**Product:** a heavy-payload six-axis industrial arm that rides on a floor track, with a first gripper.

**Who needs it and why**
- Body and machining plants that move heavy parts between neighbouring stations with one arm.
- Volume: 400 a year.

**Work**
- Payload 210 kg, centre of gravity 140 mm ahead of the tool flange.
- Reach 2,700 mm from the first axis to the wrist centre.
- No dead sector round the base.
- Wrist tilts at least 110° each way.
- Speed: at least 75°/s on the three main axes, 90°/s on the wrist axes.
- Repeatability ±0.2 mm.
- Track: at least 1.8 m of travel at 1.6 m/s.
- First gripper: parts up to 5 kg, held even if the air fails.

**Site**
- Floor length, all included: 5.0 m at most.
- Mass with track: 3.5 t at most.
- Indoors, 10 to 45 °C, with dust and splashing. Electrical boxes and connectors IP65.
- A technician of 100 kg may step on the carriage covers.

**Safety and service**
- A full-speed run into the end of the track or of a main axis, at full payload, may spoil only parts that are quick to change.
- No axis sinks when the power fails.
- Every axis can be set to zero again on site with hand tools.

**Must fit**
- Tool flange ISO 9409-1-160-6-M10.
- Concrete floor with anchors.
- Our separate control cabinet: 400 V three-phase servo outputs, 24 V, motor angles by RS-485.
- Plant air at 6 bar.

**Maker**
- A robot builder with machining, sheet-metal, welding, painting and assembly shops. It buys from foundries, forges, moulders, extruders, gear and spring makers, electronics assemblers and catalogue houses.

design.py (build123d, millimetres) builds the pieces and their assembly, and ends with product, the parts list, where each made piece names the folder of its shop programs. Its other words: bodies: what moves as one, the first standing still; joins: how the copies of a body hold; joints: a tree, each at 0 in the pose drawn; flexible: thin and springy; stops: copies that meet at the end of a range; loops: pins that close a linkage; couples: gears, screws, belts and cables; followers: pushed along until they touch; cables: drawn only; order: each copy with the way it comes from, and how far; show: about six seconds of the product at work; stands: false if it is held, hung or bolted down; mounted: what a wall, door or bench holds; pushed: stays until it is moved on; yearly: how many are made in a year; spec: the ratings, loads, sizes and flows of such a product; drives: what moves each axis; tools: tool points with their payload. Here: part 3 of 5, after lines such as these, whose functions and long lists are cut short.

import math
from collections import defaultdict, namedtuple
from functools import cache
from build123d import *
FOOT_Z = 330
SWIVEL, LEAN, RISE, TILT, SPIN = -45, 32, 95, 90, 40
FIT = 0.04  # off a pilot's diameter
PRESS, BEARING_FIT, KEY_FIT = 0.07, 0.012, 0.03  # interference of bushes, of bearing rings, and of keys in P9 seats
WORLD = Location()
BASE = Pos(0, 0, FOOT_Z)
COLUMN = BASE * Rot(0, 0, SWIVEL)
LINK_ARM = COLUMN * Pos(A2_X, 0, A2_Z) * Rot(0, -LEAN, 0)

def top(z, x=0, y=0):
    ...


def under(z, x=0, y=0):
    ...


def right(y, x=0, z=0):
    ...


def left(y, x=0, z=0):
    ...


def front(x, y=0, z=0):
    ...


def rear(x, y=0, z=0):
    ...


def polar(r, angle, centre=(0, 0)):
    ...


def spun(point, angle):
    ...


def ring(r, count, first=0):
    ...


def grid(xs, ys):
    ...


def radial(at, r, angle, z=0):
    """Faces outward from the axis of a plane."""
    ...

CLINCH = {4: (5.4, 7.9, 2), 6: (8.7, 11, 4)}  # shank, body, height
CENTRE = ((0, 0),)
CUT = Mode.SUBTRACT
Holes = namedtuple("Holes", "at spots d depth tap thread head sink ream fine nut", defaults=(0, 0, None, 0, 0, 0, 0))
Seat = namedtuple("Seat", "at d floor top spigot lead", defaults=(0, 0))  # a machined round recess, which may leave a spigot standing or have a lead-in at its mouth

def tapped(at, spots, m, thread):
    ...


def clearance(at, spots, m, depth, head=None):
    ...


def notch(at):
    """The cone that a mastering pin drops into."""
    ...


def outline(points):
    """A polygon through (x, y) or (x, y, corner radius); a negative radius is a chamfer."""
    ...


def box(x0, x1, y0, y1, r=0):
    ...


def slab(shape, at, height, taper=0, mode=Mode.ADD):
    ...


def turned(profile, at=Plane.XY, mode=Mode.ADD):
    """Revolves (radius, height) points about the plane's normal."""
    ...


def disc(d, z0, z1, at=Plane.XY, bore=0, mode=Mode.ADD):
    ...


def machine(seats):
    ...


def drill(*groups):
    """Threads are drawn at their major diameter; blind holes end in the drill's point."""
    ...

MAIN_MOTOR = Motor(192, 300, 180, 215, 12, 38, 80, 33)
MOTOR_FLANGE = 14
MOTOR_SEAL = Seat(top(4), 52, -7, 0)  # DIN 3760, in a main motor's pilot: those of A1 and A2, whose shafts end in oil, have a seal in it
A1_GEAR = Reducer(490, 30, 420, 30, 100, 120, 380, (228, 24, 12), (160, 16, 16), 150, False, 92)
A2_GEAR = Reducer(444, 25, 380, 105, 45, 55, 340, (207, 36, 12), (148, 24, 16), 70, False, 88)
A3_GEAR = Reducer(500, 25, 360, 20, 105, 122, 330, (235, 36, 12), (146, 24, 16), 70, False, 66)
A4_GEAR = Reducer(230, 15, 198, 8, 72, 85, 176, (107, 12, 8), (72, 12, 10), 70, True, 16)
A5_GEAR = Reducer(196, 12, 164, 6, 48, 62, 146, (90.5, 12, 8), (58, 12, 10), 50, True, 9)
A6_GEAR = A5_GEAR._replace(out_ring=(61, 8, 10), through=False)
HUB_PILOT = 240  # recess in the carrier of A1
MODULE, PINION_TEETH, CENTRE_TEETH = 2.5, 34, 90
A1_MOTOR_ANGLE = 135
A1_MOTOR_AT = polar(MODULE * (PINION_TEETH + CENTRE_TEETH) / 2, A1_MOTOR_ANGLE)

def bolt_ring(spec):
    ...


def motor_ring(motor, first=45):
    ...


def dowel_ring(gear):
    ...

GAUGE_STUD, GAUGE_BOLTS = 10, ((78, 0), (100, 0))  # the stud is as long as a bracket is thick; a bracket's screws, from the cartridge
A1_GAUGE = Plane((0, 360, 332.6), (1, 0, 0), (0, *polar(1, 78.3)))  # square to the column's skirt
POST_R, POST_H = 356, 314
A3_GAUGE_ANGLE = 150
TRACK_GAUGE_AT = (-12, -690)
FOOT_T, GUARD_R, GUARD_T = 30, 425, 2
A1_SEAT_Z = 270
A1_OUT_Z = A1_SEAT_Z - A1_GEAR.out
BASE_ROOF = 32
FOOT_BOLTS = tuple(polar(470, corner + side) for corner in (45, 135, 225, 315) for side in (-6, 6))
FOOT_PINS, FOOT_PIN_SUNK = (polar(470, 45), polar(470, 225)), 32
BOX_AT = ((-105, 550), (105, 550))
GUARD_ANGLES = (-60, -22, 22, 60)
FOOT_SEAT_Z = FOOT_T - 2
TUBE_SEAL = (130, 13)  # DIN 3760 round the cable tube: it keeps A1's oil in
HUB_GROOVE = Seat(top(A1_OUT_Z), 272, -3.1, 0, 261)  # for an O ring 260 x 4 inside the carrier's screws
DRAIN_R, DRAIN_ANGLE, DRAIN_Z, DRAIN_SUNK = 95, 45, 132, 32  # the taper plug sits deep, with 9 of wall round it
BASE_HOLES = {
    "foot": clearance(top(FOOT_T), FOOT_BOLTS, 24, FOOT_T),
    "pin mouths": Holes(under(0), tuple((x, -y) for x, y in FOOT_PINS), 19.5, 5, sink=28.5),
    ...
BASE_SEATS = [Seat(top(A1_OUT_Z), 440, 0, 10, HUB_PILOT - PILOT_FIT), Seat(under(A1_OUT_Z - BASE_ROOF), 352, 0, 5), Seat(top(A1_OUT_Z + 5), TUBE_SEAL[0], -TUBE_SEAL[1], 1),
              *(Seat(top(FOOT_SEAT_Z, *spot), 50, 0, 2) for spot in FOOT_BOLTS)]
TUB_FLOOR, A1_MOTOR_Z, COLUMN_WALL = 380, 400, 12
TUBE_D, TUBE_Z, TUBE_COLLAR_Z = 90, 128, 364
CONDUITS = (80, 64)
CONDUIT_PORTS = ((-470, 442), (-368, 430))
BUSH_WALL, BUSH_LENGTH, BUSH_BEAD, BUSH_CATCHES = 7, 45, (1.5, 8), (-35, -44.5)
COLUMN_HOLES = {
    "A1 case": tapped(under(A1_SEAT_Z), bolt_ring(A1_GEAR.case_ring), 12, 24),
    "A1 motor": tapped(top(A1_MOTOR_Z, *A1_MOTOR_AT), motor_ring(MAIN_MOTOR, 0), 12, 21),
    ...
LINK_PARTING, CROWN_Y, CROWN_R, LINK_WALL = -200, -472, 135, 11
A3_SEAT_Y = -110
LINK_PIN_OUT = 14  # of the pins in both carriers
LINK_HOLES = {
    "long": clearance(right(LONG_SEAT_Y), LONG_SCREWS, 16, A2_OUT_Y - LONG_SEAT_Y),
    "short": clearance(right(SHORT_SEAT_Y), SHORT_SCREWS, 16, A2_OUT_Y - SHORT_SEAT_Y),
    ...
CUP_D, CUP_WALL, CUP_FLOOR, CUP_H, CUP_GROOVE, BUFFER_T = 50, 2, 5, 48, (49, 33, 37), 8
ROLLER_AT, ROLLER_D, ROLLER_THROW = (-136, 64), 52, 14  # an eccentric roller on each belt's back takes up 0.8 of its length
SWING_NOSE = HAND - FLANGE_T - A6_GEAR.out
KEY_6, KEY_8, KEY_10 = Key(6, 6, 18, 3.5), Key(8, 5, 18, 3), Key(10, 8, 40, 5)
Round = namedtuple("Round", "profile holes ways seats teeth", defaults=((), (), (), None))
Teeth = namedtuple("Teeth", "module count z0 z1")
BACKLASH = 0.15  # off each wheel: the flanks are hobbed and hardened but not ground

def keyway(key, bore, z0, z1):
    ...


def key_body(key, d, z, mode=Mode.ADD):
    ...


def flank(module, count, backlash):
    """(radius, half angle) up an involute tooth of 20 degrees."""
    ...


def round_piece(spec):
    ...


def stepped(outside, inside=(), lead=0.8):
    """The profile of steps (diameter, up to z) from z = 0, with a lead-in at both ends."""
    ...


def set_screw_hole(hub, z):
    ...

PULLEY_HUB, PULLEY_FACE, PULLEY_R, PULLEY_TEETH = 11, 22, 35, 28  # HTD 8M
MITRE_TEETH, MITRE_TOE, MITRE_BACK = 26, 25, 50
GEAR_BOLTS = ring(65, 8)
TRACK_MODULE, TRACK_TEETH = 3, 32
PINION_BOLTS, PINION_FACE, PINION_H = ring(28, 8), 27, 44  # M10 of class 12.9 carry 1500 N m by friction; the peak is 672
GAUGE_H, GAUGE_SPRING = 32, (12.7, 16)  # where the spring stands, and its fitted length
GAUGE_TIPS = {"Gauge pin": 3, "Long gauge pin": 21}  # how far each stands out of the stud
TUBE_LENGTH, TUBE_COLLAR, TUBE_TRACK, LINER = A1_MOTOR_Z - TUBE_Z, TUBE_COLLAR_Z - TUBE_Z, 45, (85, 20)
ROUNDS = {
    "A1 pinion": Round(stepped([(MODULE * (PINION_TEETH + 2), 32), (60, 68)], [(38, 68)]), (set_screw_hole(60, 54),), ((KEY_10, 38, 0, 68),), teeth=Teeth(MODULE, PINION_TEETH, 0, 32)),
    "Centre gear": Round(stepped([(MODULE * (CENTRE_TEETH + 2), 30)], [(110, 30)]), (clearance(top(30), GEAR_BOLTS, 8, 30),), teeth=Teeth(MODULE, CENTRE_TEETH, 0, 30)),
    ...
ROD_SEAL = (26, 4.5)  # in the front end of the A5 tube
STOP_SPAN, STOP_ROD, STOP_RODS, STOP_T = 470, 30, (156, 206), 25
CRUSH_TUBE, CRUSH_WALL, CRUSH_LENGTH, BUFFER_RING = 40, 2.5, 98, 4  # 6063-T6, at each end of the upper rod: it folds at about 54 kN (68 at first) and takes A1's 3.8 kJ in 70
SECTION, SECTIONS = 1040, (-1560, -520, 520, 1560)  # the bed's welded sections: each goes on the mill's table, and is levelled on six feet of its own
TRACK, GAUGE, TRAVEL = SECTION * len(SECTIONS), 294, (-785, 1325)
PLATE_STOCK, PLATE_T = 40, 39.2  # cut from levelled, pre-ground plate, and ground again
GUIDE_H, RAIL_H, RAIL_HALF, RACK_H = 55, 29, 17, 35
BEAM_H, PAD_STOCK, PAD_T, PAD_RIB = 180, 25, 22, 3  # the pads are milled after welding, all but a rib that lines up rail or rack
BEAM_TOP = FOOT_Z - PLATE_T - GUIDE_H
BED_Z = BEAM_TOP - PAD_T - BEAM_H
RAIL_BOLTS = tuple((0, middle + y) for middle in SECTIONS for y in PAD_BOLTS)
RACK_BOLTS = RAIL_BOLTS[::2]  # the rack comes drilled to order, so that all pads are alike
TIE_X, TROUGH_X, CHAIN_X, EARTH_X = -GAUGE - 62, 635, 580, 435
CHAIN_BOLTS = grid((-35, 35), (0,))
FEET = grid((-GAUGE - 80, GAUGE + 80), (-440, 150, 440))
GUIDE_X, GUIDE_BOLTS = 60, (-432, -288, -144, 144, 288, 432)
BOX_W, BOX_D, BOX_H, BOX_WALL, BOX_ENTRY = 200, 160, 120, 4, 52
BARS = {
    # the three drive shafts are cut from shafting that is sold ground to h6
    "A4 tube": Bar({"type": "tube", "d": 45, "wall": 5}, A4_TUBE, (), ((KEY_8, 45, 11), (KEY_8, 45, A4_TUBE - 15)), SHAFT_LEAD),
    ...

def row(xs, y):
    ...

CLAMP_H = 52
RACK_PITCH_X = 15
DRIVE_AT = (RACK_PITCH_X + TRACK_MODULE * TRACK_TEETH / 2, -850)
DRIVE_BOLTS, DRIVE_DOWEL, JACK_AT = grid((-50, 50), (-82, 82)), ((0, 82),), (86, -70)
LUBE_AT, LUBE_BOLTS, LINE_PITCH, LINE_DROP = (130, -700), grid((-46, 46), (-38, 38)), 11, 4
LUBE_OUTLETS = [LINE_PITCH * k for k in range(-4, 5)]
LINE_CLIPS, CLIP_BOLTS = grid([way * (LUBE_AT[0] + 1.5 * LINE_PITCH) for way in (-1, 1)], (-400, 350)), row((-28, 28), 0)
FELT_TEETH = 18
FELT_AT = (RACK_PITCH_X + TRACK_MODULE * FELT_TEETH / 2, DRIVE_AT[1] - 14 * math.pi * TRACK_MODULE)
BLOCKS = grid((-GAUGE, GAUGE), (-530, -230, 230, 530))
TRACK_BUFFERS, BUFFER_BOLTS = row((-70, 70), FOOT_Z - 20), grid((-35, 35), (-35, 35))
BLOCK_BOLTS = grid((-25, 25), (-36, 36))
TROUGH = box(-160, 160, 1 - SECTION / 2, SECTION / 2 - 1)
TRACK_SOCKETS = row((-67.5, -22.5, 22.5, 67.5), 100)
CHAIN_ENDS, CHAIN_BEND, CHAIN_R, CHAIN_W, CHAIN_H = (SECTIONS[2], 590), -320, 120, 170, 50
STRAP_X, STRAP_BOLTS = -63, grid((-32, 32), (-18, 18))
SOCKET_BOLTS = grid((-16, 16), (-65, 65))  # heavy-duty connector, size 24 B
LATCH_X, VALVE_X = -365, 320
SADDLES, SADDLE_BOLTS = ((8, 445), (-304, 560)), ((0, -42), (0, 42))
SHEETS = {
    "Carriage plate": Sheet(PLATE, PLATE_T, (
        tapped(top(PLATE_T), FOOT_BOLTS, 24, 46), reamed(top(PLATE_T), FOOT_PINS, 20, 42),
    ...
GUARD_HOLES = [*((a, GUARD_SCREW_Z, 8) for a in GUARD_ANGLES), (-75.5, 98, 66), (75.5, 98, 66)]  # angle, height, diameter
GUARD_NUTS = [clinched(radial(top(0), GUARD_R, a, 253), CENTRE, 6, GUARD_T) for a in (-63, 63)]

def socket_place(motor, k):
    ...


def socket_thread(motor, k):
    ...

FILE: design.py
@cache
def make_motor_case(motor):
    half, notch, bore = motor.side / 2, motor.circle / 2 ** 1.5 - motor.screw - 2, motor.side * 0.38
    with BuildPart() as part:
        with BuildSketch(mode=Mode.PRIVATE) as body:
            add(outline([spun(p, a) for a in (0, 90, 180, 270) for p in ((half, notch, 8), (notch, notch, 10), (notch, half, 8))]))
        slab(body.sketch, top(-MOTOR_FLANGE), MOTOR_FLANGE + 12 - motor.length)
        chamfer(part.edges().group_by(Axis.Z)[0], 4)
        slab(box(-half, half, -half, half, half - notch - 6), top(-MOTOR_FLANGE), MOTOR_FLANGE)
        turned([(0, -motor.length), (bore, -motor.length, 5), (bore, -1), (motor.pilot / 2 - FIT / 4, -1), (motor.pilot / 2 - FIT / 4, 3), (motor.pilot / 2 - 1, 4), (0, 4)])
        for k in (0, 1):
            disc(socket_thread(motor, k) + 7, -24, -10, socket_place(motor, k))
            disc(socket_thread(motor, k), -10, 0, socket_place(motor, k))
        end, seat = -motor.length, motor.shaft + 4
        turned([(0, end + 5), (bore - 8, end + 5), (bore - 8, end + 40), (seat, end + 40), (seat, end + 58), (bore, end + 58), (bore, -30), (seat, -30), (seat, -10), (motor.shaft / 2 + 2, -10),
                (motor.shaft / 2 + 2, 5), (0, 5)], mode=CUT)
        if motor is MAIN_MOTOR:
            machine([MOTOR_SEAL])
        drill(clearance(top(0), motor_ring(motor), motor.screw, MOTOR_FLANGE))
    return part.part


@cache
def make_motor_rotor(motor):
    with BuildPart() as part:
        r, end = motor.shaft / 2, -motor.length
        turned([(0, end + 10), (r, end + 10), (r, end + 125), (motor.side * 0.22, end + 125), (motor.side * 0.22, -55), (r, -55), (r, motor.stub - 1), (r - 1, motor.stub), (0, motor.stub)])
        key_body(KEY_10, motor.shaft, motor.stub / 2 + 3)
    return part.part


@cache
def make_ring(outside, bore, z0, z1):
    with BuildPart() as part:
        disc(outside, z0, z1, bore=bore)
    return part.part


def ball_row(track, width):
    """Pitch radius and ball radius of a bearing's row."""
    ball = min(width, 16) / 4
    return track / 2 + 2 * ball / 3, ball


def make_inner_ring(outside, bore, width):
    """A bearing's bore is toleranced under size, so it grips its shaft."""
    pitch, ball = ball_row(outside, width)
    with BuildPart() as part:
        disc(outside, 0, width, bore=bore - BEARING_FIT)
        with Locations((0, 0, width / 2)):
            Torus(pitch, ball + FIT, mode=CUT)
    return part.part


def make_outer_ring(outside, inner, width):
    with BuildPart() as part:
        disc(outside, 0, width, bore=inner + 0.1)
        with Locations((0, 0, width / 2)):
            Torus(*ball_row(inner, width))  # the balls or rollers, as one ring
    return part.part


@cache
def make_motor_stator(motor):
    inner, outer, end = motor.side * 0.22 + 1, motor.side * 0.38, -motor.length
    with BuildPart() as part:
        disc(2 * outer, end + 125, -55, bore=2 * inner)
        disc(2 * outer - 8, end + 105, -35, bore=2 * inner + 6)
    return part.part


def make_motor_brake(motor):
    return make_ring(motor.side * 0.76, motor.shaft + 1, 58 - motor.length, 98 - motor.length)


def make_motor_resolver(motor):
    return make_ring(motor.side * 0.76 - 16, motor.shaft + 1, 12 - motor.length, 36 - motor.length)


def make_motor_bearing(motor):
    return make_ring(2 * motor.shaft + 8, motor.shaft + FIT, 0, 18)


def race(gear):
    """Inner and outer diameter and width of a reducer's main bearings, and where the two stand."""
    gap, width = gear.body - gear.carrier, round((gear.back + gear.ahead) / 7)
    return gear.carrier - gap / 2, gear.carrier + 0.4 * gap, width, (5 - gear.back, gear.ahead - 10 - width)


A4_GROOVE, A6_GROOVE = Seat(top(A4_GEAR.out), 119, -2.3, 0, 111), Seat(top(0), A6_GEAR.body, -4.2, -1.5, 161)  # for O rings 110 x 3 and 160 x 2
A4_SEAL_Z = A4_GEAR.out - 8


@cache
def make_reducer_case(gear):
    r = gear.body / 2 - FIT / 2
    with BuildPart() as part:
        turned([(race(gear)[1] / 2, -gear.back), (r - 1, -gear.back), (r, 1 - gear.back), (r, 0), (gear.flange / 2, 0), (gear.flange / 2, gear.thick), (r, gear.thick), (r, gear.ahead - 1),
                (r - 1, gear.ahead), (race(gear)[1] / 2, gear.ahead)])
        if gear is A6_GEAR:
            machine([A6_GROOVE])
        if gear is A3_GEAR:
            drill(notch(radial(top(0), gear.body / 2, A3_GAUGE_ANGLE, A3_SEAT_Y - LINK_PARTING)))
        drill(clearance(top(gear.thick), bolt_ring(gear.case_ring), gear.case_ring[2], gear.thick))
    return part.part


def carrier_holes(gear):
    spots, m = bolt_ring(gear.out_ring), gear.out_ring[2]
    return clearance(under(2 - gear.back), spots, m, gear.out + gear.back, (17, 11)) if gear.through else tapped(top(gear.out), spots, m, 2 * m)


@cache
def make_reducer_carrier(gear):
    inner, outer, width, places = race(gear)
    with BuildPart() as part:
        disc(gear.carrier - FIT, 2 - gear.back, gear.out)
        chamfer(part.edges().group_by(Axis.Z)[-1], 0.8)
        for z in places:
            disc(outer, z, z + width, bore=inner - FIT, mode=CUT)
        disc(gear.sleeve + 2 * FIT, -gear.back, gear.out - 30, mode=CUT)
        disc(gear.sleeve + 11, gear.out - 36, gear.out - 30, mode=CUT)
        if gear is A1_GEAR:
            disc(HUB_PILOT, gear.out - 6, gear.out, mode=CUT)
            disc(TUBE_D + 4, 0, gear.out, mode=CUT)
            disc(10, -gear.back, gear.out, top(0, *polar(DRAIN_R, -DRAIN_ANGLE)), mode=CUT)
        if gear in (A2_GEAR, A3_GEAR):
            drill(Holes(top(gear.out), dowel_ring(gear), 12, 17))
        if gear is A4_GEAR:
            disc(36, 0, gear.out, mode=CUT)
            disc(42, A4_SEAL_Z, gear.out, mode=CUT)
            machine([A4_GROOVE])
        drill(carrier_holes(gear))
    return part.part


def make_reducer_bearing(gear):
    return make_ring(race(gear)[1], race(gear)[0], 0, race(gear)[2])


def make_reducer_seal(gear):
    return make_ring(race(gear)[1], gear.carrier - FIT, gear.ahead - 8, gear.ahead)


CENTRE_GEAR_Z = 318
A5_STUB = (10 - PULLEY_HUB, 9.5 + PULLEY_FACE)  # shoulder and end of the input shaft, behind the flange
A6_STUB = (SWING_NOSE - MITRE_BACK, SWING_NOSE - MITRE_TOE - 0.5)
INPUT_HOLES = {A1_GEAR: tapped(under(A1_SEAT_Z - CENTRE_GEAR_Z), GEAR_BOLTS, 8, 20), A5_GEAR: tapped(under(-A5_STUB[1]), CENTRE, 6, 16), A6_GEAR: tapped(under(-A6_STUB[1]), CENTRE, 6, 16)}


@cache
def make_reducer_input(gear):
    with BuildPart() as part:
        disc(gear.sleeve, PULLEY_HUB - 10 if gear is A5_GEAR else -gear.back, gear.out - 33)
        disc(gear.sleeve + 10, gear.out - 36 + FIT, gear.out - 30 - FIT)
        if gear is A1_GEAR:
            disc(gear.sleeve, A1_SEAT_Z - CENTRE_GEAR_Z, 0)
            disc(110 - FIT, A1_SEAT_Z - CENTRE_GEAR_Z - 12, 0)
            disc(TUBE_D + 6, -100, 100, mode=CUT)
        elif gear is A4_GEAR:
            disc(45 + FIT, -20, 100, mode=CUT)
            keyway(KEY_8, 45, -20, 100)
        elif gear in (A2_GEAR, A3_GEAR):
            disc(MAIN_MOTOR.shaft + FIT, -gear.back, 55 - gear.back, mode=CUT)
            keyway(KEY_10, MAIN_MOTOR.shaft, -gear.back, 55 - gear.back)
        else:
            end = (A5_STUB if gear is A5_GEAR else A6_STUB)[1]
            disc(20, -end, 5)
            if gear is A6_GEAR:
                disc(34, -A6_STUB[0], 0)
            key_body(KEY_6, 20, 12 - end)
        if gear in INPUT_HOLES:
            drill(INPUT_HOLES[gear])
    return part.part


GEARBOX_INPUT = rear(-125, 0, 112)
GEARBOX_HOLES = tapped(GEARBOX_INPUT, motor_ring(MAIN_MOTOR), 12, 22)
PINION_Z = BEAM_TOP + 8
OUTPUT_HOLES = tapped(under(PINION_Z + PINION_H - FOOT_Z), PINION_BOLTS, 10, 20)


@cache
def make_gearbox_case():
    with BuildPart() as part:
        slab(box(-70, 70, -98, 98, 12), top(0), 14)
        slab(box(-68, 68, -66, 66, 12), top(14), 170)
        disc(110 - FIT, -36, 0)
        disc(126, -60, -10, GEARBOX_INPUT)
        slab(box(-96, 96, -96, 96, 14), GEARBOX_INPUT, -22)
        disc(76 + 2 * FIT, -36, 78, mode=CUT)
        disc(87, 20, 26, mode=CUT)
        disc(70 + 2 * FIT, -100, 0, GEARBOX_INPUT, mode=CUT)
        disc(81, -36, -30, GEARBOX_INPUT, mode=CUT)
        disc(MAIN_MOTOR.pilot, -6, 0, GEARBOX_INPUT, mode=CUT)
        drill(clearance(top(14), DRIVE_BOLTS, 12, 14), Holes(top(14), DRIVE_DOWEL, 12 + FIT, 14), GEARBOX_HOLES)
    return part.part


@cache
def make_gearbox_output():
    with BuildPart() as part:
        disc(76, OUTPUT_HOLES.at.origin.Z, 76.5)
        disc(86, 20 + FIT, 26 - FIT)
        disc(32 - FIT / 2, 0, 14, OUTPUT_HOLES.at)
        drill(OUTPUT_HOLES)
    return part.part


@cache
def make_gearbox_input():
    with BuildPart() as part:
        disc(70, 8, 99.5)
        disc(80, 30 + FIT, 36 - FIT)
        disc(MAIN_MOTOR.shaft + FIT, 0, 84, mode=CUT)
        keyway(KEY_10, MAIN_MOTOR.shaft, 0, 84)
    return part.part


COUPLING_TAPS = (set_screw_hole(66, 14), tapped(radial(Plane.XY, 33, 0, 67), CENTRE, 8, 24))


@cache
def make_coupling():
    folds = [((23, 31)[k % 2], 28 + 2.8 * k) for k in range(11)]
    with BuildPart() as part:
        turned([(16, 0), (33, 0), (33, 28), *folds, (33, 56), (33, 80), (10 + FIT / 2, 80), (10 + FIT / 2, 56), *[(r - 1, z) for r, z in folds[::-1]], (16, 28)])
        keyway(KEY_10, 32, 0, 28)
        keyway(KEY_6, 20, 56, 80)
        drill(*COUPLING_TAPS)
    return part.part


def pulley_tap(bore):
    """Over the key, where a hex key reaches it through the arm's hatch."""
    return tapped(radial(Plane.XY, PULLEY_R, 0, 18), CENTRE, 6, PULLEY_R + 1 - bore / 2)


def mitre_tap(bore):
    return tapped(radial(Plane.XY, bore / 2 + 8, 180, MITRE_BACK + bore - 26), CENTRE, 6, 9)


@cache
def make_pulley(bore, seat=None):
    """HTD 8M, 28 teeth. The teeth run from z = 0 up, then the flange and the hub; seat: the bearing (diameter, width) for the shaft inside."""
    with BuildPart() as part:
        with BuildSketch():
            Circle(PULLEY_R)
            with PolarLocations(PULLEY_R - 0.8, PULLEY_TEETH):
                Circle(2.6, mode=CUT)
        extrude(amount=PULLEY_FACE)
        disc(2 * PULLEY_R + 5, PULLEY_FACE, PULLEY_FACE + 1.5)
        disc(bore + 16, PULLEY_FACE, PULLEY_FACE + (6 if seat else PULLEY_HUB))
        disc(bore + FIT * bool(seat), 0, 40, mode=CUT)
        keyway(KEY_8 if seat else KEY_6, bore, seat[1] + 1 if seat else 0, 40)
        if seat:
            disc(seat[0] - BEARING_FIT, 0, seat[1], mode=CUT)
            drill(pulley_tap(bore))
    return part.part


@cache
def make_belt(centres):
    with BuildPart() as part:
        with BuildSketch(top(1, centres / 2)):
            SlotCenterToCenter(centres, 2 * PULLEY_R + 6)
            SlotCenterToCenter(centres, 2 * PULLEY_R, mode=CUT)
        extrude(amount=20)
    return part.part


@cache
def make_belt_roller():
    with BuildPart() as part:
        disc(22, 0, 24)
        disc(ROLLER_D, 23, 43, top(0, -ROLLER_THROW))
        drill(clearance(top(43), CENTRE, 8, 43, (14, 8)))
    return part.part


@cache
def make_mitre_gear(bore):
    """The cone's apex is the origin."""
    r, toe = MODULE * MITRE_TEETH / 2, 0.72
    root = (r - 1.25 * MODULE / 2 ** 0.5, r + 1.25 * MODULE / 2 ** 0.5)
    side = flank(MODULE, MITRE_TEETH * 2 ** 0.5, 2 * BACKLASH)[::2]
    side = [(side[0][0] - 1, side[0][1]), *side[1:]]
    back_cone = Plane((0, 0, 2 * r - 0.2), (1, 0, -1), (1, 0, 1))
    heel = [back_cone.from_local_coords(polar(radius, way * angle)) for way in (-1, 1) for radius, angle in side[::-way]]
    tooth = Solid.make_loft([Wire.make_polygon([p * f for p in heel]) for f in (1, toe + 0.01)], ruled=True)
    with BuildPart() as part:
        back, seat = MITRE_BACK + bore - 20, (bore + FIT / 2) / 2
        turned([(seat, MITRE_TOE), (root[0] * toe, MITRE_TOE), root, (root[0] - 3, root[1] + 3), (bore / 2 + 8, root[1] + 3), (bore / 2 + 8, back), (seat, back)])
        with PolarLocations(0, MITRE_TEETH):
            add(tooth)
        keyway(KEY_6 if bore == 20 else KEY_8, bore, 0 if bore == 20 else MITRE_TOE + 8, back)
        if bore > 20:
            disc(32 - BEARING_FIT, 0, MITRE_TOE + 7, mode=CUT)
        drill(mitre_tap(bore))
    return part.part


# ---------------------------------------------------------------- other bought parts
HEADS = {3: 5.5, 4: 7, 6: 10, 8: 13, 10: 16, 12: 18, 16: 24, 20: 30, 24: 36}
HEX_HEADS = {10: 6.4, 16: 10, 24: 15}


def hexagon(flats, z0, z1, mode=Mode.ADD):
    with BuildSketch() as sketch:
        RegularPolygon(flats / 2, 6, major_radius=False)
    slab(sketch.sketch, top(z0), z1 - z0, mode=mode)


@cache
def make_screw(standard, m, length):
    with BuildPart() as part:
        disc(m, -length, 0)
        if standard == "ISO4762":
            disc(HEADS[m], 0, m)
            hexagon(round(0.83 * m), 0.45 * m, m, CUT)
        elif standard == "ISO7380":
            turned([(0, 0), (0.875 * m, 0), (0.875 * m, 0.08 * m), (0.72 * m, 0.3 * m), (0.35 * m, 0.55 * m), (0, 0.55 * m)])
            hexagon(0.6 * m, 0.2 * m, m, CUT)
        elif standard == "ISO10642":
            turned([(0, 0), (1.12 * m, 0), (m / 2, -0.62 * m), (0, -0.62 * m)])
            hexagon(0.6 * m, -0.44 * m, 0, CUT)
        elif standard == "ISO4017":
            hexagon(HEADS[m], 0, HEX_HEADS[m])
        elif standard == "ISO4026":
            hexagon(m / 2, -m / 2, 0, CUT)
    return part.part


@cache
def make_nut(m, flats, height):
    with BuildPart() as part:
        hexagon(flats, 0, height)
        disc(m, 0, height, mode=CUT)
    return part.part


@cache
def make_clinch_nut(m):
    with BuildPart() as part:
        shank, body, height = CLINCH[m]
        disc(shank, -0.9, 0, bore=m)
        disc(body, 0, height, bore=m)
    return part.part


@cache
def make_key(key):
    with BuildPart() as part:
        key_body(key, 2 * key.sunk, 0)
    return part.part


@cache
def make_dowel(d, length):
    with BuildPart() as part:
        turned(stepped([(d + 0.015, length)], lead=1))  # m6
    return part.part


@cache
def make_diamond_pin():
    """Its lands lie on the y axis, across the line to the round pin; its collar is caught between the plate and the robot's foot."""
    with BuildPart() as part:
        add(make_dowel(20, 60))
        disc(24, FOOT_PIN_SUNK, FOOT_PIN_SUNK + 2)
        for way in (1, -1):
            slab([(2 * way, 11), (7 * way, 0), (2 * way, -11), (12 * way, -11), (12 * way, 11)], top(FOOT_PIN_SUNK + 2), 28, mode=CUT)
    return part.part


@cache
def make_link_pin():
    """The end that stands in the link is relieved to two lands 2.5 wide, across the line to the round dowel"""
    with BuildPart() as part:
        add(make_dowel(12, 30))
        for way in (1, -1):
            slab([(1 * way, 6.5), (4 * way, 0), (1 * way, -6.5), (7 * way, -6.5), (7 * way, 6.5)], top(0), LINK_PIN_OUT + 1, mode=CUT)
        add(make_ring(13, 11, LINK_PIN_OUT - 1, LINK_PIN_OUT + 1), mode=CUT)  # undercut between head and shank
    return part.part


@cache
def make_o_ring(bore, cord):
    with BuildPart() as part:
        Torus((bore + cord) / 2, cord / 2)
    return part.part


SHAFT_SEALS = {20: (ROD_SEAL[0], 4), 25: (35, 7), 30: (42, 7), 38: (MOTOR_SEAL.d, -MOTOR_SEAL.floor), 70: (90, 10)}


def make_shaft_seal(shaft, outside, width):
    return make_ring(outside + 0.3, shaft - min(1, shaft / 40), 0, width)


@cache
def make_slit_ring(outside, bore, width, slit):
    with BuildPart() as part:
        disc(outside, 0, width, bore=bore)
        slab(box(-outside, 0, -slit / 2, slit / 2), top(0), width, mode=CUT)
    return part.part


@cache
def make_track_buffer():
    with BuildPart() as part:
        slab(box(-45, 45, -45, 45, 8), top(0), 12)
        turned([(0, -180), (32, -180), (32, 12), (12, 12), (12, 112), (26, 112), (26, 120, 2), (0, 120)])
        drill(clearance(top(12), BUFFER_BOLTS, 10, 12, (17, 4)))
    return part.part


@cache
def make_grease_nipple():
    with BuildPart() as part:
        turned([(0, -5.5), (3, -5.5), (3, 0), (2, 4), (2, 6), (3.2, 8), (2, 10), (0, 10)])
        hexagon(7, 0, 3)
    return part.part


@cache
def make_filling_valve():
    with BuildPart() as part:
        turned([(0, -10), (8, -10), (8, 14), (10, 14), (10, 30, 2), (0, 30)])
        hexagon(22, 0, 9)
    return part.part


@cache
def make_bursting_plug():
    # on the head's far side, where it vents toward the column and away from whoever fills it
    with BuildPart() as part:
        turned([(0, -10), (8, -10), (8, 0), (10, 0), (10, 18, 2), (0, 18)])
        hexagon(22, 0, 9)
        for z0, z1 in ((-10, 10), (10.5, 18)):  # the disc lies between the two bores
            disc(6, z0, z1, mode=CUT)
    return part.part


@cache
def make_breather():
    with BuildPart() as part:
        turned([(4, -10), (8, -10), (8, 9, 2), (0, 9), (0, 6), (4, 6)])  # the cap is the porous filter
        hexagon(19, 0, 5)
        disc(8, 0, 5, mode=CUT)
    return part.part


LUG_T, LUG_REACH, LUG_BARREL, TOOTHED_T = 1.1, 19, 6.7, 0.7


@cache
def make_ring_lug():
    with BuildPart() as part:
        disc(11, 0, LUG_T)
        slab(box(0, 13, -3, 3), top(0), LUG_T)
        disc(LUG_BARREL - 0.1, LUG_REACH - 8, LUG_REACH, front(0, 0, LUG_BARREL / 2))
        disc(6.5, 0, LUG_T, mode=CUT)
    return part.part


FITTING = 16


@cache
def make_grease_fitting():
    with BuildPart() as part:
        hexagon(10, 0, FITTING)
        disc(6, -6, 0)
        disc(3, -6, FITTING, mode=CUT)
    return part.part


@cache
def make_lubricator():
    """Pump and cartridge stand on the distributor, whose outlets point down through the carriage plate."""
    with BuildPart() as part:
        slab(box(-56, 56, -46, 46, 6), top(0), 8)
        slab(box(-56, 56, -28, 28, 4), top(8), 42)
        turned([(0, 50), (44, 50), (44, 120), (38, 120), (38, 200, 10), (0, 200)])
        for x in LUBE_OUTLETS:
            disc(9, -12, 0, top(0, x))
        drill(clearance(top(8), LUBE_BOLTS, 6, 8))
    return part.part


FELT_Z, FELT_FACE = BEAM_TOP + 10 - FOOT_Z + PLATE_T, 25  # from the plate's underside
FELT_PORT = Holes(front(12, 0, -10), CENTRE, 5, 12, 6, 7)


@cache
def make_felt_pinion():
    return round_piece(Round(box(6 + FIT, TRACK_MODULE * (FELT_TEETH + 2) / 2, FELT_Z, FELT_Z + FELT_FACE), teeth=Teeth(TRACK_MODULE, FELT_TEETH, FELT_Z, FELT_Z + FELT_FACE)))


@cache
def make_felt_axle():
    collar, middle = FELT_Z + FELT_FACE + 0.2, FELT_Z + FELT_FACE / 2
    with BuildPart() as part:
        turned([(0, FELT_Z - 2.2), (14, FELT_Z - 2.2), (14, FELT_Z - 0.2), (6, FELT_Z - 0.2), (6, 0), (5, 0), (5, 15), (0, 15)])
        slab(box(-12, 12, -12, 12, 4), top(collar), -collar)
        disc(3, middle, FELT_PORT.at.origin.Z, mode=CUT)
        drill(FELT_PORT, Holes(front(6, 0, middle), CENTRE, 2, 12))
    return part.part


@cache
def make_line_clip():
    with BuildPart() as part:
        slab(box(-36, 36, -7, 7, 3), top(0), 12)
        for k in range(4):
            slab(box(-3, 3, -7, 7), top(0, LINE_PITCH * (k - 1.5)), LINE_DROP + 3, mode=CUT)
        drill(clearance(top(12), CLIP_BOLTS, 6, 12))
    return part.part


GUIDE_EYE = 30


@cache
def make_lead_guide():
    with BuildPart() as part:
        disc(8, -10, GUIDE_EYE - 14)
        hexagon(13, 0, 5)
        turned(box(9, 17, -6, 6, 3), front(0, 0, GUIDE_EYE))
    return part.part


@cache
def make_buffer():
    plug = CUP_D / 2 - CUP_WALL + 0.1
    with BuildPart() as part:
        turned([(0, -4), (plug, -4, -1), (plug, 0), (28, 0), (28, BUFFER_T, 4), (0, BUFFER_T)])
    return part.part


@cache
def make_buffer_ring():
    """It grips the stop's rod, and centres the crush tube on it."""
    with BuildPart() as part:
        disc(CRUSH_TUBE + 4, 0, BUFFER_RING, bore=STOP_ROD - 0.2)
        disc(CRUSH_TUBE - 2 * CRUSH_WALL + 0.2, -4, 0, bore=STOP_ROD - 0.2)
    return part.part


@cache
def make_oil_plug():
    with BuildPart() as part:
        disc(16, -10, 0)
        hexagon(8, -5, 0, CUT)
    return part.part


@cache
def make_levelling_foot():
    with BuildPart() as part:
        turned([(0, 0), (50, 0), (50, 6), (20, 15), (12, 15), (12, 135), (0, 135)])
        hexagon(20, 135, 145)
        disc(23, 145, 148)
        hexagon(20, 148, 161)
        disc(16, 161, 166)
    return part.part


@cache
def make_accumulator():
    with BuildPart() as part:
        turned([(4, -20), (10, -20), (10, 0), (20, 0), (20, 36), (85, 36, 62), (85, 360, 62), (14, 360), (14, 378), (0, 378), (0, 352), (78, 352, 55), (78, 44, 55), (4, 44)])
        hexagon(46, 0, 18)
        disc(8, 0, 20, mode=CUT)
    return part.part


@cache
def make_pressure_gauge():
    with BuildPart() as part:
        turned([(0, -14), (6, -14), (6, 0), (8, 0), (8, 12), (30, 12), (30, 34, 3), (0, 34)])
        hexagon(19, 0, 10)
    return part.part


BELLOWS, FOLDS, FOLD_R = 134, 9, (22, 42)  # the folds hold 385 of wall, so it works from 78 to 245 long with depth to spare
CUFFS, CUFF_T, CUFF_LENGTH = (63.6, 39.6), 3, 12  # they grip the gland's nose and the rod


@cache
def make_bellows():
    wide, narrow = (d / 2 for d in CUFFS)
    first, end = CUFF_LENGTH + 3, BELLOWS - CUFF_LENGTH
    folds = [(FOLD_R[k % 2], first + (end - first) * (k + 1) / (2 * FOLDS + 1)) for k in range(2 * FOLDS)]
    with BuildPart() as part:
        turned([(wide, 0), (wide + CUFF_T, 0), (wide + CUFF_T, first), *[(r + 4, z) for r, z in folds], (narrow + CUFF_T, end), (narrow + CUFF_T, BELLOWS),
                (narrow, BELLOWS), (narrow, end), *folds[::-1], (wide, first)])
    return part.part


@cache
def make_ear_clamp(cuff):
    """Drawn pinched shut."""
    bore = cuff + 2 * CUFF_T - 0.6
    with BuildPart() as part:
        disc(bore + 1.6, 0, 7)
        slab(box(0, bore / 2 + 4, -4, 4, 1), top(0), 7)
        disc(bore, 0, 7, mode=CUT)
    return part.part


@cache
def make_motor_plug(m):
    r = m / 2
    with BuildPart() as part:
        turned([(r, -9), (r + 2.5, -9), (r + 2.5, 14), (r + 0.5, 16), (r + 0.5, 40), (0.78 * r, 46), (0, 46), (0, 0), (r, 0)])
    return part.part


HOOD_GLANDS, HOOD_REACH, INSERT = (40, 72), 85, 20


@cache
def make_harness_connector(bulkhead=True):
    """Housing and latched hood, with two glands toward +y."""
    with BuildPart() as part:
        slab(box(-21.5, 21.5, -70, 70, 4), top(0), 4)
        slab(box(-18, 18, -58, 58, 4), top(4), 20)
        slab(box(-20, 20, -60, 60, 5), top(24), 68)
        for z in HOOD_GLANDS:
            disc(24, 60, HOOD_REACH, left(0, 0, z))
        if bulkhead:
            slab(box(-17, 17, -55, 55, 2), under(0), INSERT)
        drill(clearance(top(4), SOCKET_BOLTS, 4, 4))
    return part.part


CHAIN_Z = BED_Z + SHEETS["Trough"].t + CHAIN_H / 2
CHAIN_HOLES = (clearance(top(CHAIN_Z - CHAIN_H / 2 + 5, CHAIN_X, CHAIN_ENDS[0]), CHAIN_BOLTS, 6, 5), tapped(top(FOOT_Z, CHAIN_X, CHAIN_ENDS[1]), CHAIN_BOLTS, 6, 12))


@cache
def make_chain(upper):
    side, inner, outer = front(CHAIN_X - CHAIN_W / 2, CHAIN_BEND, CHAIN_Z + CHAIN_R), CHAIN_R - CHAIN_H / 2, CHAIN_R + CHAIN_H / 2
    runs = [end + 20 - CHAIN_BEND for end in CHAIN_ENDS]
    with BuildSketch() as band:
        Circle(outer)
        Circle(inner, mode=CUT)
        Rectangle(outer, 2 * outer, align=(Align.MAX, Align.CENTER), mode=Mode.INTERSECT)
        add([outline(box(0, run, way * inner, way * outer)) for run, way in zip(runs, (-1, 1))])
    with BuildSketch() as bars:
        for r in (inner + 6, outer - 6):
            with PolarLocations(r, 5, 120, 150):
                Rectangle(4, 16)
            with Locations([(y, way * r) for run, way in zip(runs, (-1, 1)) for y in range(12, run - 50, 46)]):
                Rectangle(16, 4)
        add([outline(box(runs[0] - 40, runs[0], -outer, 5 - outer)), outline(box(runs[1] - 40, runs[1], outer - 6, FOOT_Z - CHAIN_Z - CHAIN_R))])
    with BuildPart() as part:
        for x in (0, CHAIN_W - 8):
            slab(band.sketch, side.offset(x), 8)
        slab(bars.sketch, side, CHAIN_W)
        drill(*CHAIN_HOLES)
        split(bisect_by=top(CHAIN_Z + CHAIN_H / 2 + (0.5 if upper else -0.5)), keep=Keep.TOP if upper else Keep.BOTTOM)
    return part.part


@cache
def make_service_socket():
    with BuildPart() as part:
        slab(box(-27, 27, -30, 30, 4), top(0), 4)
        slab(box(-14, 14, -22, 22, 4), top(4), 24)
        slab(box(-8, 8, -48, -20, 3), top(14), 6)
        disc(20, -12, 0)
        drill(clearance(top(4), row((-20, 20), 0), 4, 4))
    return part.part


@cache
def make_hose_saddle():
    with BuildPart() as part:
        slab([(-52, 0), (-26, 0), (-26, 52, 25), (26, 52, 25), (26, 0), (52, 0), (52, 3), (29, 3, 2), (29, 55, 28), (-29, 55, 28), (-29, 3, 2), (-52, 3)], front(-12), 24)
        drill(clearance(top(3), SADDLE_BOLTS, 6, 3))
    return part.part


# Where each lead lies in its bundle, and its diameter.
POWER_CORES = (*((spot, 16) for spot in ring(12, 4, 45)), *((spot, 10) for spot in ring(19, 4)[:3]))
SIGNAL_CORES = (*((spot, 7) for spot in ring(10.5, 7)), (CENTRE[0], 12))


@cache
def make_grommet(cores):
    """Drawn free: the box's wall squeezes its neck."""
    neck = BOX_ENTRY / 2 + 1.5
    with BuildPart() as part:
        turned([(0, -BOX_WALL - 4), (neck - 2, -BOX_WALL - 4), (neck + 1.5, -BOX_WALL), (neck, -BOX_WALL), (neck, 0), (31, 0), (31, 8), (0, 8)])
        drill(*[Holes(top(8), (spot,), d, 16) for spot, d in cores])
    return part.part


def make_conduit_bush(d):
    r, (high, nose) = d / 2 + BUSH_WALL, BUSH_BEAD
    with BuildPart() as part:
        turned([(d / 2, nose - BUSH_LENGTH), (r, nose - BUSH_LENGTH), (r, 0), (r + high, 0), (r + high, 1), (r - 2.5, nose), (d / 2, nose)])
    return part.part


@cache
def make_guard_grommet():
    with BuildPart() as part:
        turned([(30, -7), (34, -7), (34, -3.4), (33, -3.4), (33, 0), (38, 0), (38, 3), (30, 3)])
    return part.part


@cache
def make_rail():
    with BuildPart() as part:
        slab([(-17, 0), (17, 0), (17, 10), (12, 15), (12, 19), (17, 24), (17, RAIL_H - 3), (14, RAIL_H), (-14, RAIL_H), (-17, RAIL_H - 3), (-17, 24), (-12, 19), (-12, 15), (-17, 10)], right(TRACK / 2), TRACK)
        drill(clearance(top(RAIL_H), RAIL_BOLTS, 8, RAIL_H, (14, 12)))
    return part.part


BLOCK_HOLES = tapped(top(GUIDE_H), BLOCK_BOLTS, 8, 13)
BLOCK_PORT = Holes(front(35, 62, 43), CENTRE, 5, 10, 6, 7)  # the grease port in the side of an end cap
RACK_HOLES = clearance(top(RACK_H), RACK_BOLTS, 8, RACK_H, (15, 18))


@cache
def make_guide_block():
    with BuildPart() as part:
        side = [(17.05, 8), (17.05, 10), (12.05, 15.05), (12.05, 18.95), (17.05, 23.95), (17.05, RAIL_H - 3), (14.05, RAIL_H + 0.05)]
        slab([(35, GUIDE_H), (35, 8), *side, *[(-x, z) for x, z in side[::-1]], (-35, 8), (-35, GUIDE_H)], right(70), 140)
        drill(BLOCK_HOLES, BLOCK_PORT)
    return part.part


@cache
def make_rack():
    pitch, slope = math.pi * TRACK_MODULE, math.tan(math.radians(20))
    tip, root, half = RACK_PITCH_X + TRACK_MODULE, RACK_PITCH_X - 1.25 * TRACK_MODULE, pitch / 4 + BACKLASH / 2
    gaps = [y for k in range(-400, 400) if abs(y := DRIVE_AT[1] + k * pitch) < TRACK / 2 - 6]
    with BuildPart() as part:
        slab([(-RAIL_HALF, -TRACK / 2), (tip, -TRACK / 2), *[(x, y + way * (half + (x - RACK_PITCH_X) * slope)) for y in gaps for x, way in ((tip, -1), (root, -1), (root, 1), (tip, 1))],
              (tip, TRACK / 2), (-RAIL_HALF, TRACK / 2)], top(0), RACK_H)
        drill(RACK_HOLES, notch(top(RACK_H, *TRACK_GAUGE_AT)))
    return part.part


JAW_X, JAW_STROKE = 50, 25
JAW_HOLES = tapped(top(76), ((10, -14), (10, 14)), 6, 10)


@cache
def make_gripper_body():
    with BuildPart() as part:
        slab(box(-124, 144, -26, 26, 6), top(0), 14)
        slab(box(-100, 120, -52, 52, 10), top(14), 56)
        slab([(-32, 48), (32, 48), (32, 60), (24, 60), (24, 80), (-24, 80), (-24, 60), (-32, 60)], front(10 - JAW_X - JAW_STROKE - 22), 2 * (JAW_X + JAW_STROKE + 22), mode=CUT)
        drill(clearance(top(14), SHEETS["Tool plate"].holes[2].spots, 8, 14))
    return part.part


@cache
def make_gripper_jaw():
    with BuildPart() as part:
        slab([(-31.95, 48.05), (31.95, 48.05), (31.95, 59.95), (23.95, 59.95), (23.95, 76), (-23.95, 76), (-23.95, 59.95), (-31.95, 59.95)], front(-22), 44)
        drill(JAW_HOLES)
    return part.part

@cache
def make_valve_block():
    with BuildPart() as part:
        slab(box(-55, 55, -55, 55, 6), top(0, VALVE_X), 8)
        slab(box(-35, 35, -55, 55, 6), top(8, VALVE_X), 52)
        for y in (-36, 0, 36):
            slab(box(-32, 32, -16, 16, 4), top(60, VALVE_X, y), 32)
        drill(clearance(top(8), SHEETS["Tool plate"].holes[3].spots, 6, 8))
    return part.part


# ---------------------------------------------------------------- assembly: each step places its copies and says where they come from
PLACES, BODIES, JOINS, SCREWS = defaultdict(list), defaultdict(list), [], {}
ORANGE, BLUE, BLACK = "#f07c12 paint", "#22375f paint", "black paint"
FLIP = Rot(180, 0, 0)


def on(frame, plane):
    return frame * plane.location


def point(frame, *xyz):
    return [round(v, 4) for v in (frame * Pos(*xyz)).position]


def heading(frame, *xyz):
    return [round(v, 7) for v in ((frame * Pos(*xyz)).position - frame.position).normalized()]


def up(frame, z, turn=0):
    return frame * Pos(0, 0, z) * Rot(0, 0, turn)


def last(piece):
    return f"{piece}-{len(PLACES[piece])}"


def place(piece, body, at, to=None, how="press"):
    PLACES[piece].append(at)
    BODIES[body].append(last(piece))
    JOINS.extend([last(piece), other, how] for other in ([to] if isinstance(to, str) else to or ()))
    return last(piece)


def step(copies, frame, travel=60, way=(0, 0, 1)):
    return {"put": copies, "from": heading(frame, *(math.copysign(1, travel) * v for v in way)), "travel": abs(travel)}


def put(piece, body, at, travel=60, to=None, how="press", way=(0, 0, 1)):
    places = at if isinstance(at, list) else [at]
    return [step([place(piece, body, p, to, how) for p in places], places[0], travel, way)]


def group(name, steps, frame, travel, way=(0, 0, 1)):
    return [{"group": name, "steps": steps}, step(["@" + name], frame, travel, way)]


def by_path(steps, frame, *moves):
    """The last step takes these moves, from its place outward."""
    return [*steps[:-1], {"put": steps[-1]["put"], "path": [list(Vector(heading(frame, *move)) * math.hypot(*move)) for move in moves]}]


def screws(body, frame, holes, m, length, above=0, standard="ISO4762", painted=False):
    kind = {"ISO4762": "screw", "ISO7380": "button screw", "ISO10642": "sunk screw", "ISO4017": "bolt", "ISO4026": "set screw"}[standard]
    name = f"{'painted ' * painted}{kind}".capitalize() + f" M{m}x{length}"
    SCREWS[name] = {"bought": f"{standard} M{m}x{length}", **({"finish": ORANGE} if painted else {"finish": "zinc steel"} if standard == "ISO7380" else {})}
    return put(name, body, [on(frame, holes.at) * Pos(*spot, above - (holes.head[1] if holes.head else 0)) for spot in holes.spots], length + 10)


def button_screws(body, frame, holes, above=0, m=6, length=10):
    return screws(body, frame, holes, m, length, above, "ISO7380")


def washers(body, frame, holes, above):
    return put(f"Washer M{holes.tap}", body, [on(frame, holes.at) * Pos(*spot, above) for spot in holes.spots], 30)


def with_nuts(piece, at, travel=60, way=(0, 0, 1), body="carriage"):
    """A piece whose clinch nuts are pressed in first."""
    steps = put(piece, body, at)
    for h in (SHEETS | BARS)[piece].holes:
        if h.nut:
            steps += put(f"Clinch nut M{h.nut}", body, [on(at, h.at) * Pos(*spot, -h.depth) * FLIP for spot in h.spots], 8, last(piece))
    return group(f"{last(piece).lower()} with nuts", steps, at, travel, way) if steps[1:] else [step(steps[0]["put"], at, travel, way)]


def set_screw(body, at, hole, shaft, length):
    return screws(body, at, hole, hole.tap, length, shaft / 2 + length - hole.at.origin.dot(hole.at.z_dir), "ISO4026")


def hub(piece, body, at, shaft, travel):
    """A keyed hub with its set screw."""
    return put(piece, body, at, travel) + set_screw(body, at, ROUNDS[piece].holes[0], shaft, 8)


def key(body, at, seat, shaft):
    size, d, z = seat
    return put(f"Key {size.width}x{size.length}", body, at * Pos(d / 2 - size.sunk, 0, z), 10, shaft, way=(1, 0, 0))


def bearing(name, at, travel, outer_body, housing, inner_body, shaft=None):
    return [step([place(f"Bearing {name} outer", outer_body, at, housing), place(f"Bearing {name} inner", inner_body, at, shaft)], at, travel)]


def fittings(piece, body, frame, holes, above=0, travel=25, to=None):
    return put(piece, body, [on(frame, holes.at) * Pos(*spot, above) for spot in holes.spots], travel, to)


def with_link_pins(axis, steps, at):
    """A reducer whose round dowel and diamond pin are pressed in first, on the bench, with an anvil under the carrier's back."""
    holes = LINK_HOLES[f"{axis} dowels"]
    for pin, spot in zip(("Dowel 12x30", "Diamond pin 12"), holes.spots):
        steps += put(pin, "link arm", on(LINK_ARM, holes.at) * Pos(*spot, -LINK_PIN_OUT), -30, f"{axis} carrier-1")
    return group(f"{axis} reducer", steps, at, 150)


def o_ring(size, body, frame, seat, holder, travel=20):
    return put(f"O ring {size}", body, up(on(frame, seat.at), (seat.floor + seat.top) / 2), travel, holder)


def gauge(body, seat, pin="Gauge pin"):
    """A mastering cartridge, with its pin at rest."""
    at = up(seat, -GAUGE_STUD)
    clip = lambda z: put("Gauge clip", body, up(at, z), 8, last(pin), "snap", (1, 0, 0))
    steps = put(pin, body, up(at, -GAUGE_TIPS[pin])) + clip(sum(GAUGE_SPRING)) + put("Gauge spring", body, up(at, GAUGE_SPRING[0]), -60) + put("Gauge cartridge", body, at, -60) + clip(-0.6)
    return group(last("Gauge cartridge").lower(), steps, at, GAUGE_TIPS[pin] + 15)


def gauge_on_bracket(body, frame, taps, behind=False):
    at = on(frame, taps.at)
    return put("Gauge bracket", body, at, 20) + button_screws(body, frame, taps, GAUGE_STUD, 6, 20) + gauge(body, at * FLIP if behind else up(at, GAUGE_STUD))


MOTORS, PLUGS = {}, {}


def servo(axis, motor, body, rotor, at, holes_frame, holes, hubs=lambda: [], turn=0, shaft_turn=0, travel=-120, screw=30):
    size, case = "Main" if motor is MAIN_MOTOR else "Wrist", up(at, 0, turn)
    parts = [place(f"{size} motor {part}", body, case) for part in ("case", "stator", "brake", "resolver")]
    parts += [place(f"{size} motor bearing", body, up(case, z)) for z in (-28, 40 - motor.length)] + [place(f"{size} motor rotor", rotor, up(at, 0, shaft_turn))]
    MOTORS[axis], PLUGS[axis] = [parts[1], parts[-1]], [on(case, socket_place(motor, k)) for k in (0, 1)]
    steps = [{"put": parts}, *hubs(), *put("Power plug" if motor is MAIN_MOTOR else "Motor plug", body, PLUGS[axis][0], 20), *put("Motor plug", body, PLUGS[axis][1], 20)]
    return group(f"{axis} motor", steps, at, travel) + screws(body, holes_frame, holes, motor.screw, screw, MOTOR_FLANGE)


def motor_seal(at):
    return put("Shaft seal 38", "column", up(on(at, MOTOR_SEAL.at), MOTOR_SEAL.floor), 90, last("Main motor case"))


def reducer(axis, gear, at, case_body, carrier_body, input_body, travel=150, turn=0):
    parts = [place(f"{axis} case", case_body, at), place(f"{axis} seal", case_body, at), *(place(f"{axis} main bearing", case_body, up(at, z)) for z in race(gear)[3]),
             place(f"{axis} carrier", carrier_body, up(at, 0, turn)), place(f"{axis} input", input_body, up(at, 0, -A1_MOTOR_ANGLE * (gear is A1_GEAR)))]
    return [step(parts, at, travel)]


LUGS = []


def ring_lug(body, at):
    LUGS.append(at)
    return put("Ring lug", body, at, 25) + put("Washer M6", body, up(at, LUG_T), 25)


def earth_screw(body, at):
    """One conductor, locked by a toothed washer."""
    return put("Toothed washer", body, at, 20) + ring_lug(body, up(at, TOOTHED_T)) + screws(body, at, tapped(top(0), CENTRE, 6, 16), 6, 16, TOOTHED_T + LUG_T + 1.6)


def earth_stud(head, used):
    """A screw through a box's wall, locked by a toothed washer and a nut; it takes one conductor, under a lock nut of its own."""
    at, seat = up(head, -BOX_WALL) * FLIP, TOOTHED_T + 5.2
    steps = by_path(screws("carriage", head, tapped(top(0), CENTRE, 6, BOX_WALL), 6, 25), head, (0, 0, 60))
    steps += put("Toothed washer", "carriage", at, 25) + put("Nut M6", "carriage", up(at, TOOTHED_T), 25)
    return steps + (ring_lug("carriage", up(at, seat)) + put("Lock nut M6", "carriage", up(at, seat + LUG_T + 1.6), 25) if used else [])


def clamp(body, frame, holes, turn=0, piece="Conduit clamp"):
    lower = up(on(frame, holes.at), 0, turn) * right(12.5).location
    halves = put(piece, body, lower, way=(0, 1, 0)) + put(piece, body, lower * Pos(0, 2 * CLAMP_H, 25) * FLIP, -60, way=(0, 1, 0))
    return halves + washers(body, frame, holes, 2 * CLAMP_H) + screws(body, frame, holes, 8, 120, 2 * CLAMP_H + 1.6)


# ---- track and carriage
PLATE_AT, GEARBOX, FELT = Pos(0, 0, FOOT_Z - PLATE_T), Pos(*DRIVE_AT, FOOT_Z), Pos(*FELT_AT, FOOT_Z - PLATE_T)
TRACK_MOTOR = on(GEARBOX, GEARBOX_INPUT) * FLIP
SOCKET_PLATE, BED_EARTH = Pos(CHAIN_X, SECTIONS[3], CHAIN_Z - CHAIN_H / 2), top(BED_Z, EARTH_X, SECTIONS[3])


def fit_section(y):
    lying = lambda x, z: Plane((x, y - SECTION / 2, z), (-1, 0, 0), (0, 1, 0)).location
    steps, beams = put("Tie", "track", front(TIE_X, y, BED_Z - 10).location), {}
    for x in (-GAUGE, 0, GAUGE):
        steps += put("Beam", "track", lying(x, BED_Z + BEAM_H / 2), 60, last("Tie"), "weld", (0, 1, 0))
        steps += put("Rail pad", "track", lying(x, BEAM_TOP - PAD_T + PAD_STOCK / 2), 60, last("Beam"), "weld", (0, 1, 0))
        beams[x] = last("Beam")
    for x in (-GAUGE, GAUGE):
        steps += put("Foot block", "track", [Pos(u, y + v, 50) for u, v in FEET if u * x > 0], 200, beams[x], "weld")
        ends = [left(y + end, x / 2, BED_Z + BEAM_H / 2).location for end in (-SECTION / 2, SECTION / 2 - SHEETS["Bulkhead"].t)]
        steps += put("Bulkhead", "track", ends, -200, [beams[x], beams[0]], "weld", (0, 1, 0))
    steps += put("Levelling foot", "track", [Pos(u, y + v) for u, v in FEET], -120) + put("Lock nut", "track", [Pos(u, y + v, 100) for u, v in FEET], 70)
    return group(f"section at {y}", steps, WORLD, 100, (0, 1, 0))


def fit_trough():
    steps, holes, t = [], SHEETS["Trough"].holes, SHEETS["Trough"].t
    for y in SECTIONS:
        at, along_it = Pos(TROUGH_X, y, BED_Z), lambda x, z: right(y + SECTION / 2 - 1, TROUGH_X + x, BED_Z + z).location
        length = with_nuts("Trough", at, body="track")[0]["steps"] + put("Chain guide", "track", along_it(GUIDE_X - 18, t), way=(0, 1, 0)) + button_screws("track", at, holes[1], 4, length=12)
        length += put("Wear strip", "track", along_it(TROUGH[0][0] - t + 5, holes[2].spots[0][1]), 30, way=(1, 0, 0)) + button_screws("track", at, holes[2], length=12)
        steps += group(last("Trough").lower(), length, at, 60) + button_screws("track", at, holes[0])
    for y in SECTIONS[1:]:
        at = Pos(TROUGH_X + STRAP_X, y - SECTION / 2, BED_Z - SHEETS["Trough strap"].t)
        steps += put("Trough strap", "track", at, -15) + button_screws("track", at, SHEETS["Trough strap"].holes[0], t)
    holes = SHEETS["Socket plate"].holes
    steps += put("Socket plate", "track", SOCKET_PLATE) + button_screws("track", SOCKET_PLATE, holes[0], length=20)
    steps += put("Track socket", "track", [up(SOCKET_PLATE * Pos(*spot), 6, 180) for spot in TRACK_SOCKETS]) + button_screws("track", SOCKET_PLATE, holes[1], 4, 4, 8)
    steps += earth_screw("track", up(BED_EARTH.location, 0, -90))
    return steps + [step([place("Chain lower run", "track", WORLD), place("Chain upper run", "carriage", WORLD)], WORLD, 100)] + button_screws("track", WORLD, CHAIN_HOLES[0], length=20)


def fit_track():
    steps, joint = [s for y in SECTIONS for s in fit_section(y)], SHEETS["Bulkhead"]
    for x, y in grid((-GAUGE / 2, GAUGE / 2), SECTIONS[1:]):
        at = left(y - SECTION / 2, x, BED_Z + BEAM_H / 2).location
        steps += screws("track", at, joint.holes[0], 16, 40, standard="ISO4017") + put("Nut M16", "track", [at * Pos(*spot, -joint.t) * FLIP for spot in joint.holes[0].spots], 30)
    ends = [Rot(0, 0, half) * right(TRACK / 2 + SHEETS["End plate"].t).location for half in (0, 180)]
    for end, first in zip(ends, (len(PLACES["Beam"]) - 2, 1)):
        steps += put("End plate", "track", end, -60, [f"Beam-{first + k}" for k in range(3)], "weld")
    steps += put("Rack", "track", Pos(0, 0, BEAM_TOP)) + screws("track", Pos(0, 0, BEAM_TOP), RACK_HOLES, 8, 30)
    for x in (-GAUGE, GAUGE):
        steps += put("Rail", "track", Pos(x, 0, BEAM_TOP)) + screws("track", WORLD, clearance(top(BEAM_TOP + RAIL_H, x), RAIL_BOLTS, 8, RAIL_H, (14, 12)), 8, 30)
    for spot in grid((-GAUGE / 2, GAUGE / 2), (-SECTION, SECTION)):
        steps += put("Tread", "track", Pos(*spot, BEAM_TOP)) + button_screws("track", Pos(*spot, BEAM_TOP), SHEETS["Tread"].holes[0])
    steps += fit_trough()
    for way, end in zip((1, -1), ends):
        steps += put("Guide block", "carriage", [up(Pos(*spot), BEAM_TOP, 180 * (spot[0] > 0)) for spot in BLOCKS if spot[1] * way > 0], way * 1960, way=(0, 1, 0))
        steps += fittings("Track buffer", "track", end, SHEETS["End plate"].holes[0], travel=200) + screws("track", end, SHEETS["End plate"].holes[1], 10, 30, 8)
    holes = SHEETS["Carriage plate"].holes
    for block in PLACES["Guide block"]:
        steps += fittings("Grease fitting", "carriage", block, BLOCK_PORT)
    plate = put("Carriage plate", "carriage", PLATE_AT) + gauge_on_bracket("carriage", PLATE_AT, holes[5], True)
    plate += [step([place("Felt axle", "carriage", FELT), place("Felt pinion", "felt pinion", FELT)], FELT, -30)] + fittings("Grease fitting", "carriage", FELT, FELT_PORT)
    plate += put("Line clip", "carriage", [on(PLATE_AT, under(0, *spot)) for spot in LINE_CLIPS], 20) + button_screws("carriage", PLATE_AT, holes[-1], 12, length=20)
    steps += group("carriage plate", plate, WORLD, 60) + put("Lubricator", "carriage", Pos(*LUBE_AT, FOOT_Z)) + screws("carriage", PLATE_AT, holes[-3], 6, 20, 8)
    steps += screws("carriage", PLATE_AT, holes[2], 8, 50, -0.2, "ISO10642")
    for pin, spot in zip(("Dowel 20x60", "Diamond pin"), FOOT_PINS):
        steps += put(pin, "carriage", up(Pos(*spot), FOOT_Z - FOOT_PIN_SUNK, 45), to="Carriage plate-1")
    steps += put("Chain driver", "carriage", on(PLATE_AT, holes[6].at)) + screws("carriage", PLATE_AT, holes[6], 8, 20, 6) + screws("carriage", WORLD, CHAIN_HOLES[1], 6, 16, 6)
    gearbox = [place("Gearbox case", "carriage", GEARBOX), place("Gearbox output", "track pinion", GEARBOX), place("Gearbox input", "track rotor", TRACK_MOTOR)]
    pinion, jack = Pos(*DRIVE_AT, PINION_Z), on(GEARBOX, right(JACK_AT[1] + 30, JACK_AT[0], 10))
    steps += fittings("Dowel 12x30", "carriage", PLATE_AT, holes[4], -16, to="Carriage plate-1")
    steps += group("track gearbox", [{"put": gearbox}, *put("Track pinion", "track pinion", pinion, -60), *screws("track pinion", pinion, ROUNDS["Track pinion"].holes[0], 10, 50),
                                     *servo("track", MAIN_MOTOR, "carriage", "track rotor", TRACK_MOTOR, GEARBOX, GEARBOX_HOLES, turn=-90, screw=35)], WORLD, 150)
    steps += put("Jack block", "carriage", jack, way=(0, 1, 0)) + screws("carriage", PLATE_AT, holes[7], 8, 35, 20)
    thread = BARS["Jack block"].holes[1]
    return steps + screws("carriage", jack, thread, 8, 40, 14, "ISO4026") + fittings("Nut M8", "carriage", jack, thread) + screws("carriage", PLATE_AT, holes[3], 12, 35, 14)


# ---- base and A1
A1_AT, A1_MOTOR = on(COLUMN, under(A1_SEAT_Z)), on(COLUMN, under(A1_MOTOR_Z, *A1_MOTOR_AT))
BOXES, CONNECTORS = [BASE * Pos(*spot, FOOT_T) for spot in BOX_AT], []


def fit_base():
    gear = up(COLUMN, CENTRE_GEAR_Z, A1_MOTOR_ANGLE)
    drive = reducer("A1", A1_GEAR, A1_AT, "column", "carriage", "A1 input", turn=SWIVEL) + put("Centre gear", "A1 input", gear) + screws("A1 input", gear, ROUNDS["Centre gear"].holes[0], 8, 45)
    tube = up(COLUMN, TUBE_Z)
    steps = put("Column", "column", COLUMN) + put("Cable tube", "column", tube, -200, "Column-1", "glue")
    steps += group("A1 reducer", drive, A1_AT, 250) + screws("column", COLUMN, COLUMN_HOLES["A1 case"], 12, 50, A1_GEAR.thick)
    base = put("Base", "carriage", BASE) + put("Tube seal", "carriage", up(on(BASE, BASE_SEATS[2].at), -TUBE_SEAL[1]), 30, "Base-1") + o_ring("260x4", "carriage", BASE, HUB_GROOVE, "Base-1")
    base += fittings("Oil plug", "carriage", BASE, BASE_HOLES["drain"], -DRAIN_SUNK, 50) + put("Gauge post", "carriage", BASE * Pos(POST_R, 0), 60, "Base-1", "glue")
    base += fit_stop()
    for half in (0, 180):
        at = up(BASE, 0, half)
        guard = put("Guard", "carriage", at)
        for a, z, _ in GUARD_HOLES[-2:]:
            guard += put("Guard grommet", "carriage", on(at, radial(top(0), GUARD_R, a, z)), 20, last("Guard"), "snap")
        for h in GUARD_NUTS:
            guard += put("Clinch nut M6", "carriage", up(on(at, h.at), -GUARD_T) * FLIP, 8, last("Guard")) + button_screws("carriage", at, h)
        base += group(last("Guard").lower(), guard, at, 450, (1, 0, 0))
        for a in GUARD_ANGLES:
            base += button_screws("carriage", BASE, BASE_HOLES[f"guard {a + half}"], GUARD_T)
    steps += group("base", base, BASE, -250) + screws("carriage", BASE, BASE_HOLES["carrier"]._replace(at=under(A1_OUT_Z - BASE_ROOF)), 16, 60)
    for end, moves in ((under(0), [(0, 0, -200)]), (top(TUBE_LENGTH), [(0, 0, 30), (-100, 60, 0), (0, 0, 700)])):
        steps += by_path(put("Tube liner", "column", up(on(tube, end), 1 - LINER[1]), to="Cable tube-1"), COLUMN, *moves)
    steps += clamp("carriage", BASE, BASE_HOLES["clamp"], piece="Harness clamp") + clamp("column", COLUMN, COLUMN_HOLES["clamp"], piece="Harness clamp") + gauge("column", on(COLUMN, A1_GAUGE))
    for d, port, y in zip(CONDUITS, CONDUIT_PORTS, BUSH_CATCHES):
        steps += put(f"Conduit bush {d}", "column", on(COLUMN, left(y, *port)), -60, "Column-1", "snap")
    steps = group("base and column", steps, WORLD, 100)
    for x, y in FOOT_BOLTS:
        steps += by_path(screws("carriage", BASE, clearance(top(FOOT_SEAT_Z), ((x, y),), 24, FOOT_SEAT_Z), 24, 65, standard="ISO4017"), BASE, (0, 0, 75), (x, y, 0))
    mesh = A1_MOTOR_ANGLE + 180 / PINION_TEETH
    steps += by_path(fittings("Oil plug", "column", COLUMN, COLUMN_HOLES["A1 oil"]), COLUMN, (0, 0, 700))
    return steps + servo("A1", MAIN_MOTOR, "column", "A1 rotor", A1_MOTOR, COLUMN, COLUMN_HOLES["A1 motor"],
                         lambda: motor_seal(A1_MOTOR) + hub("A1 pinion", "A1 rotor", up(COLUMN * Pos(*A1_MOTOR_AT), CENTRE_GEAR_Z, mesh), 38, -80), 135, -mesh)
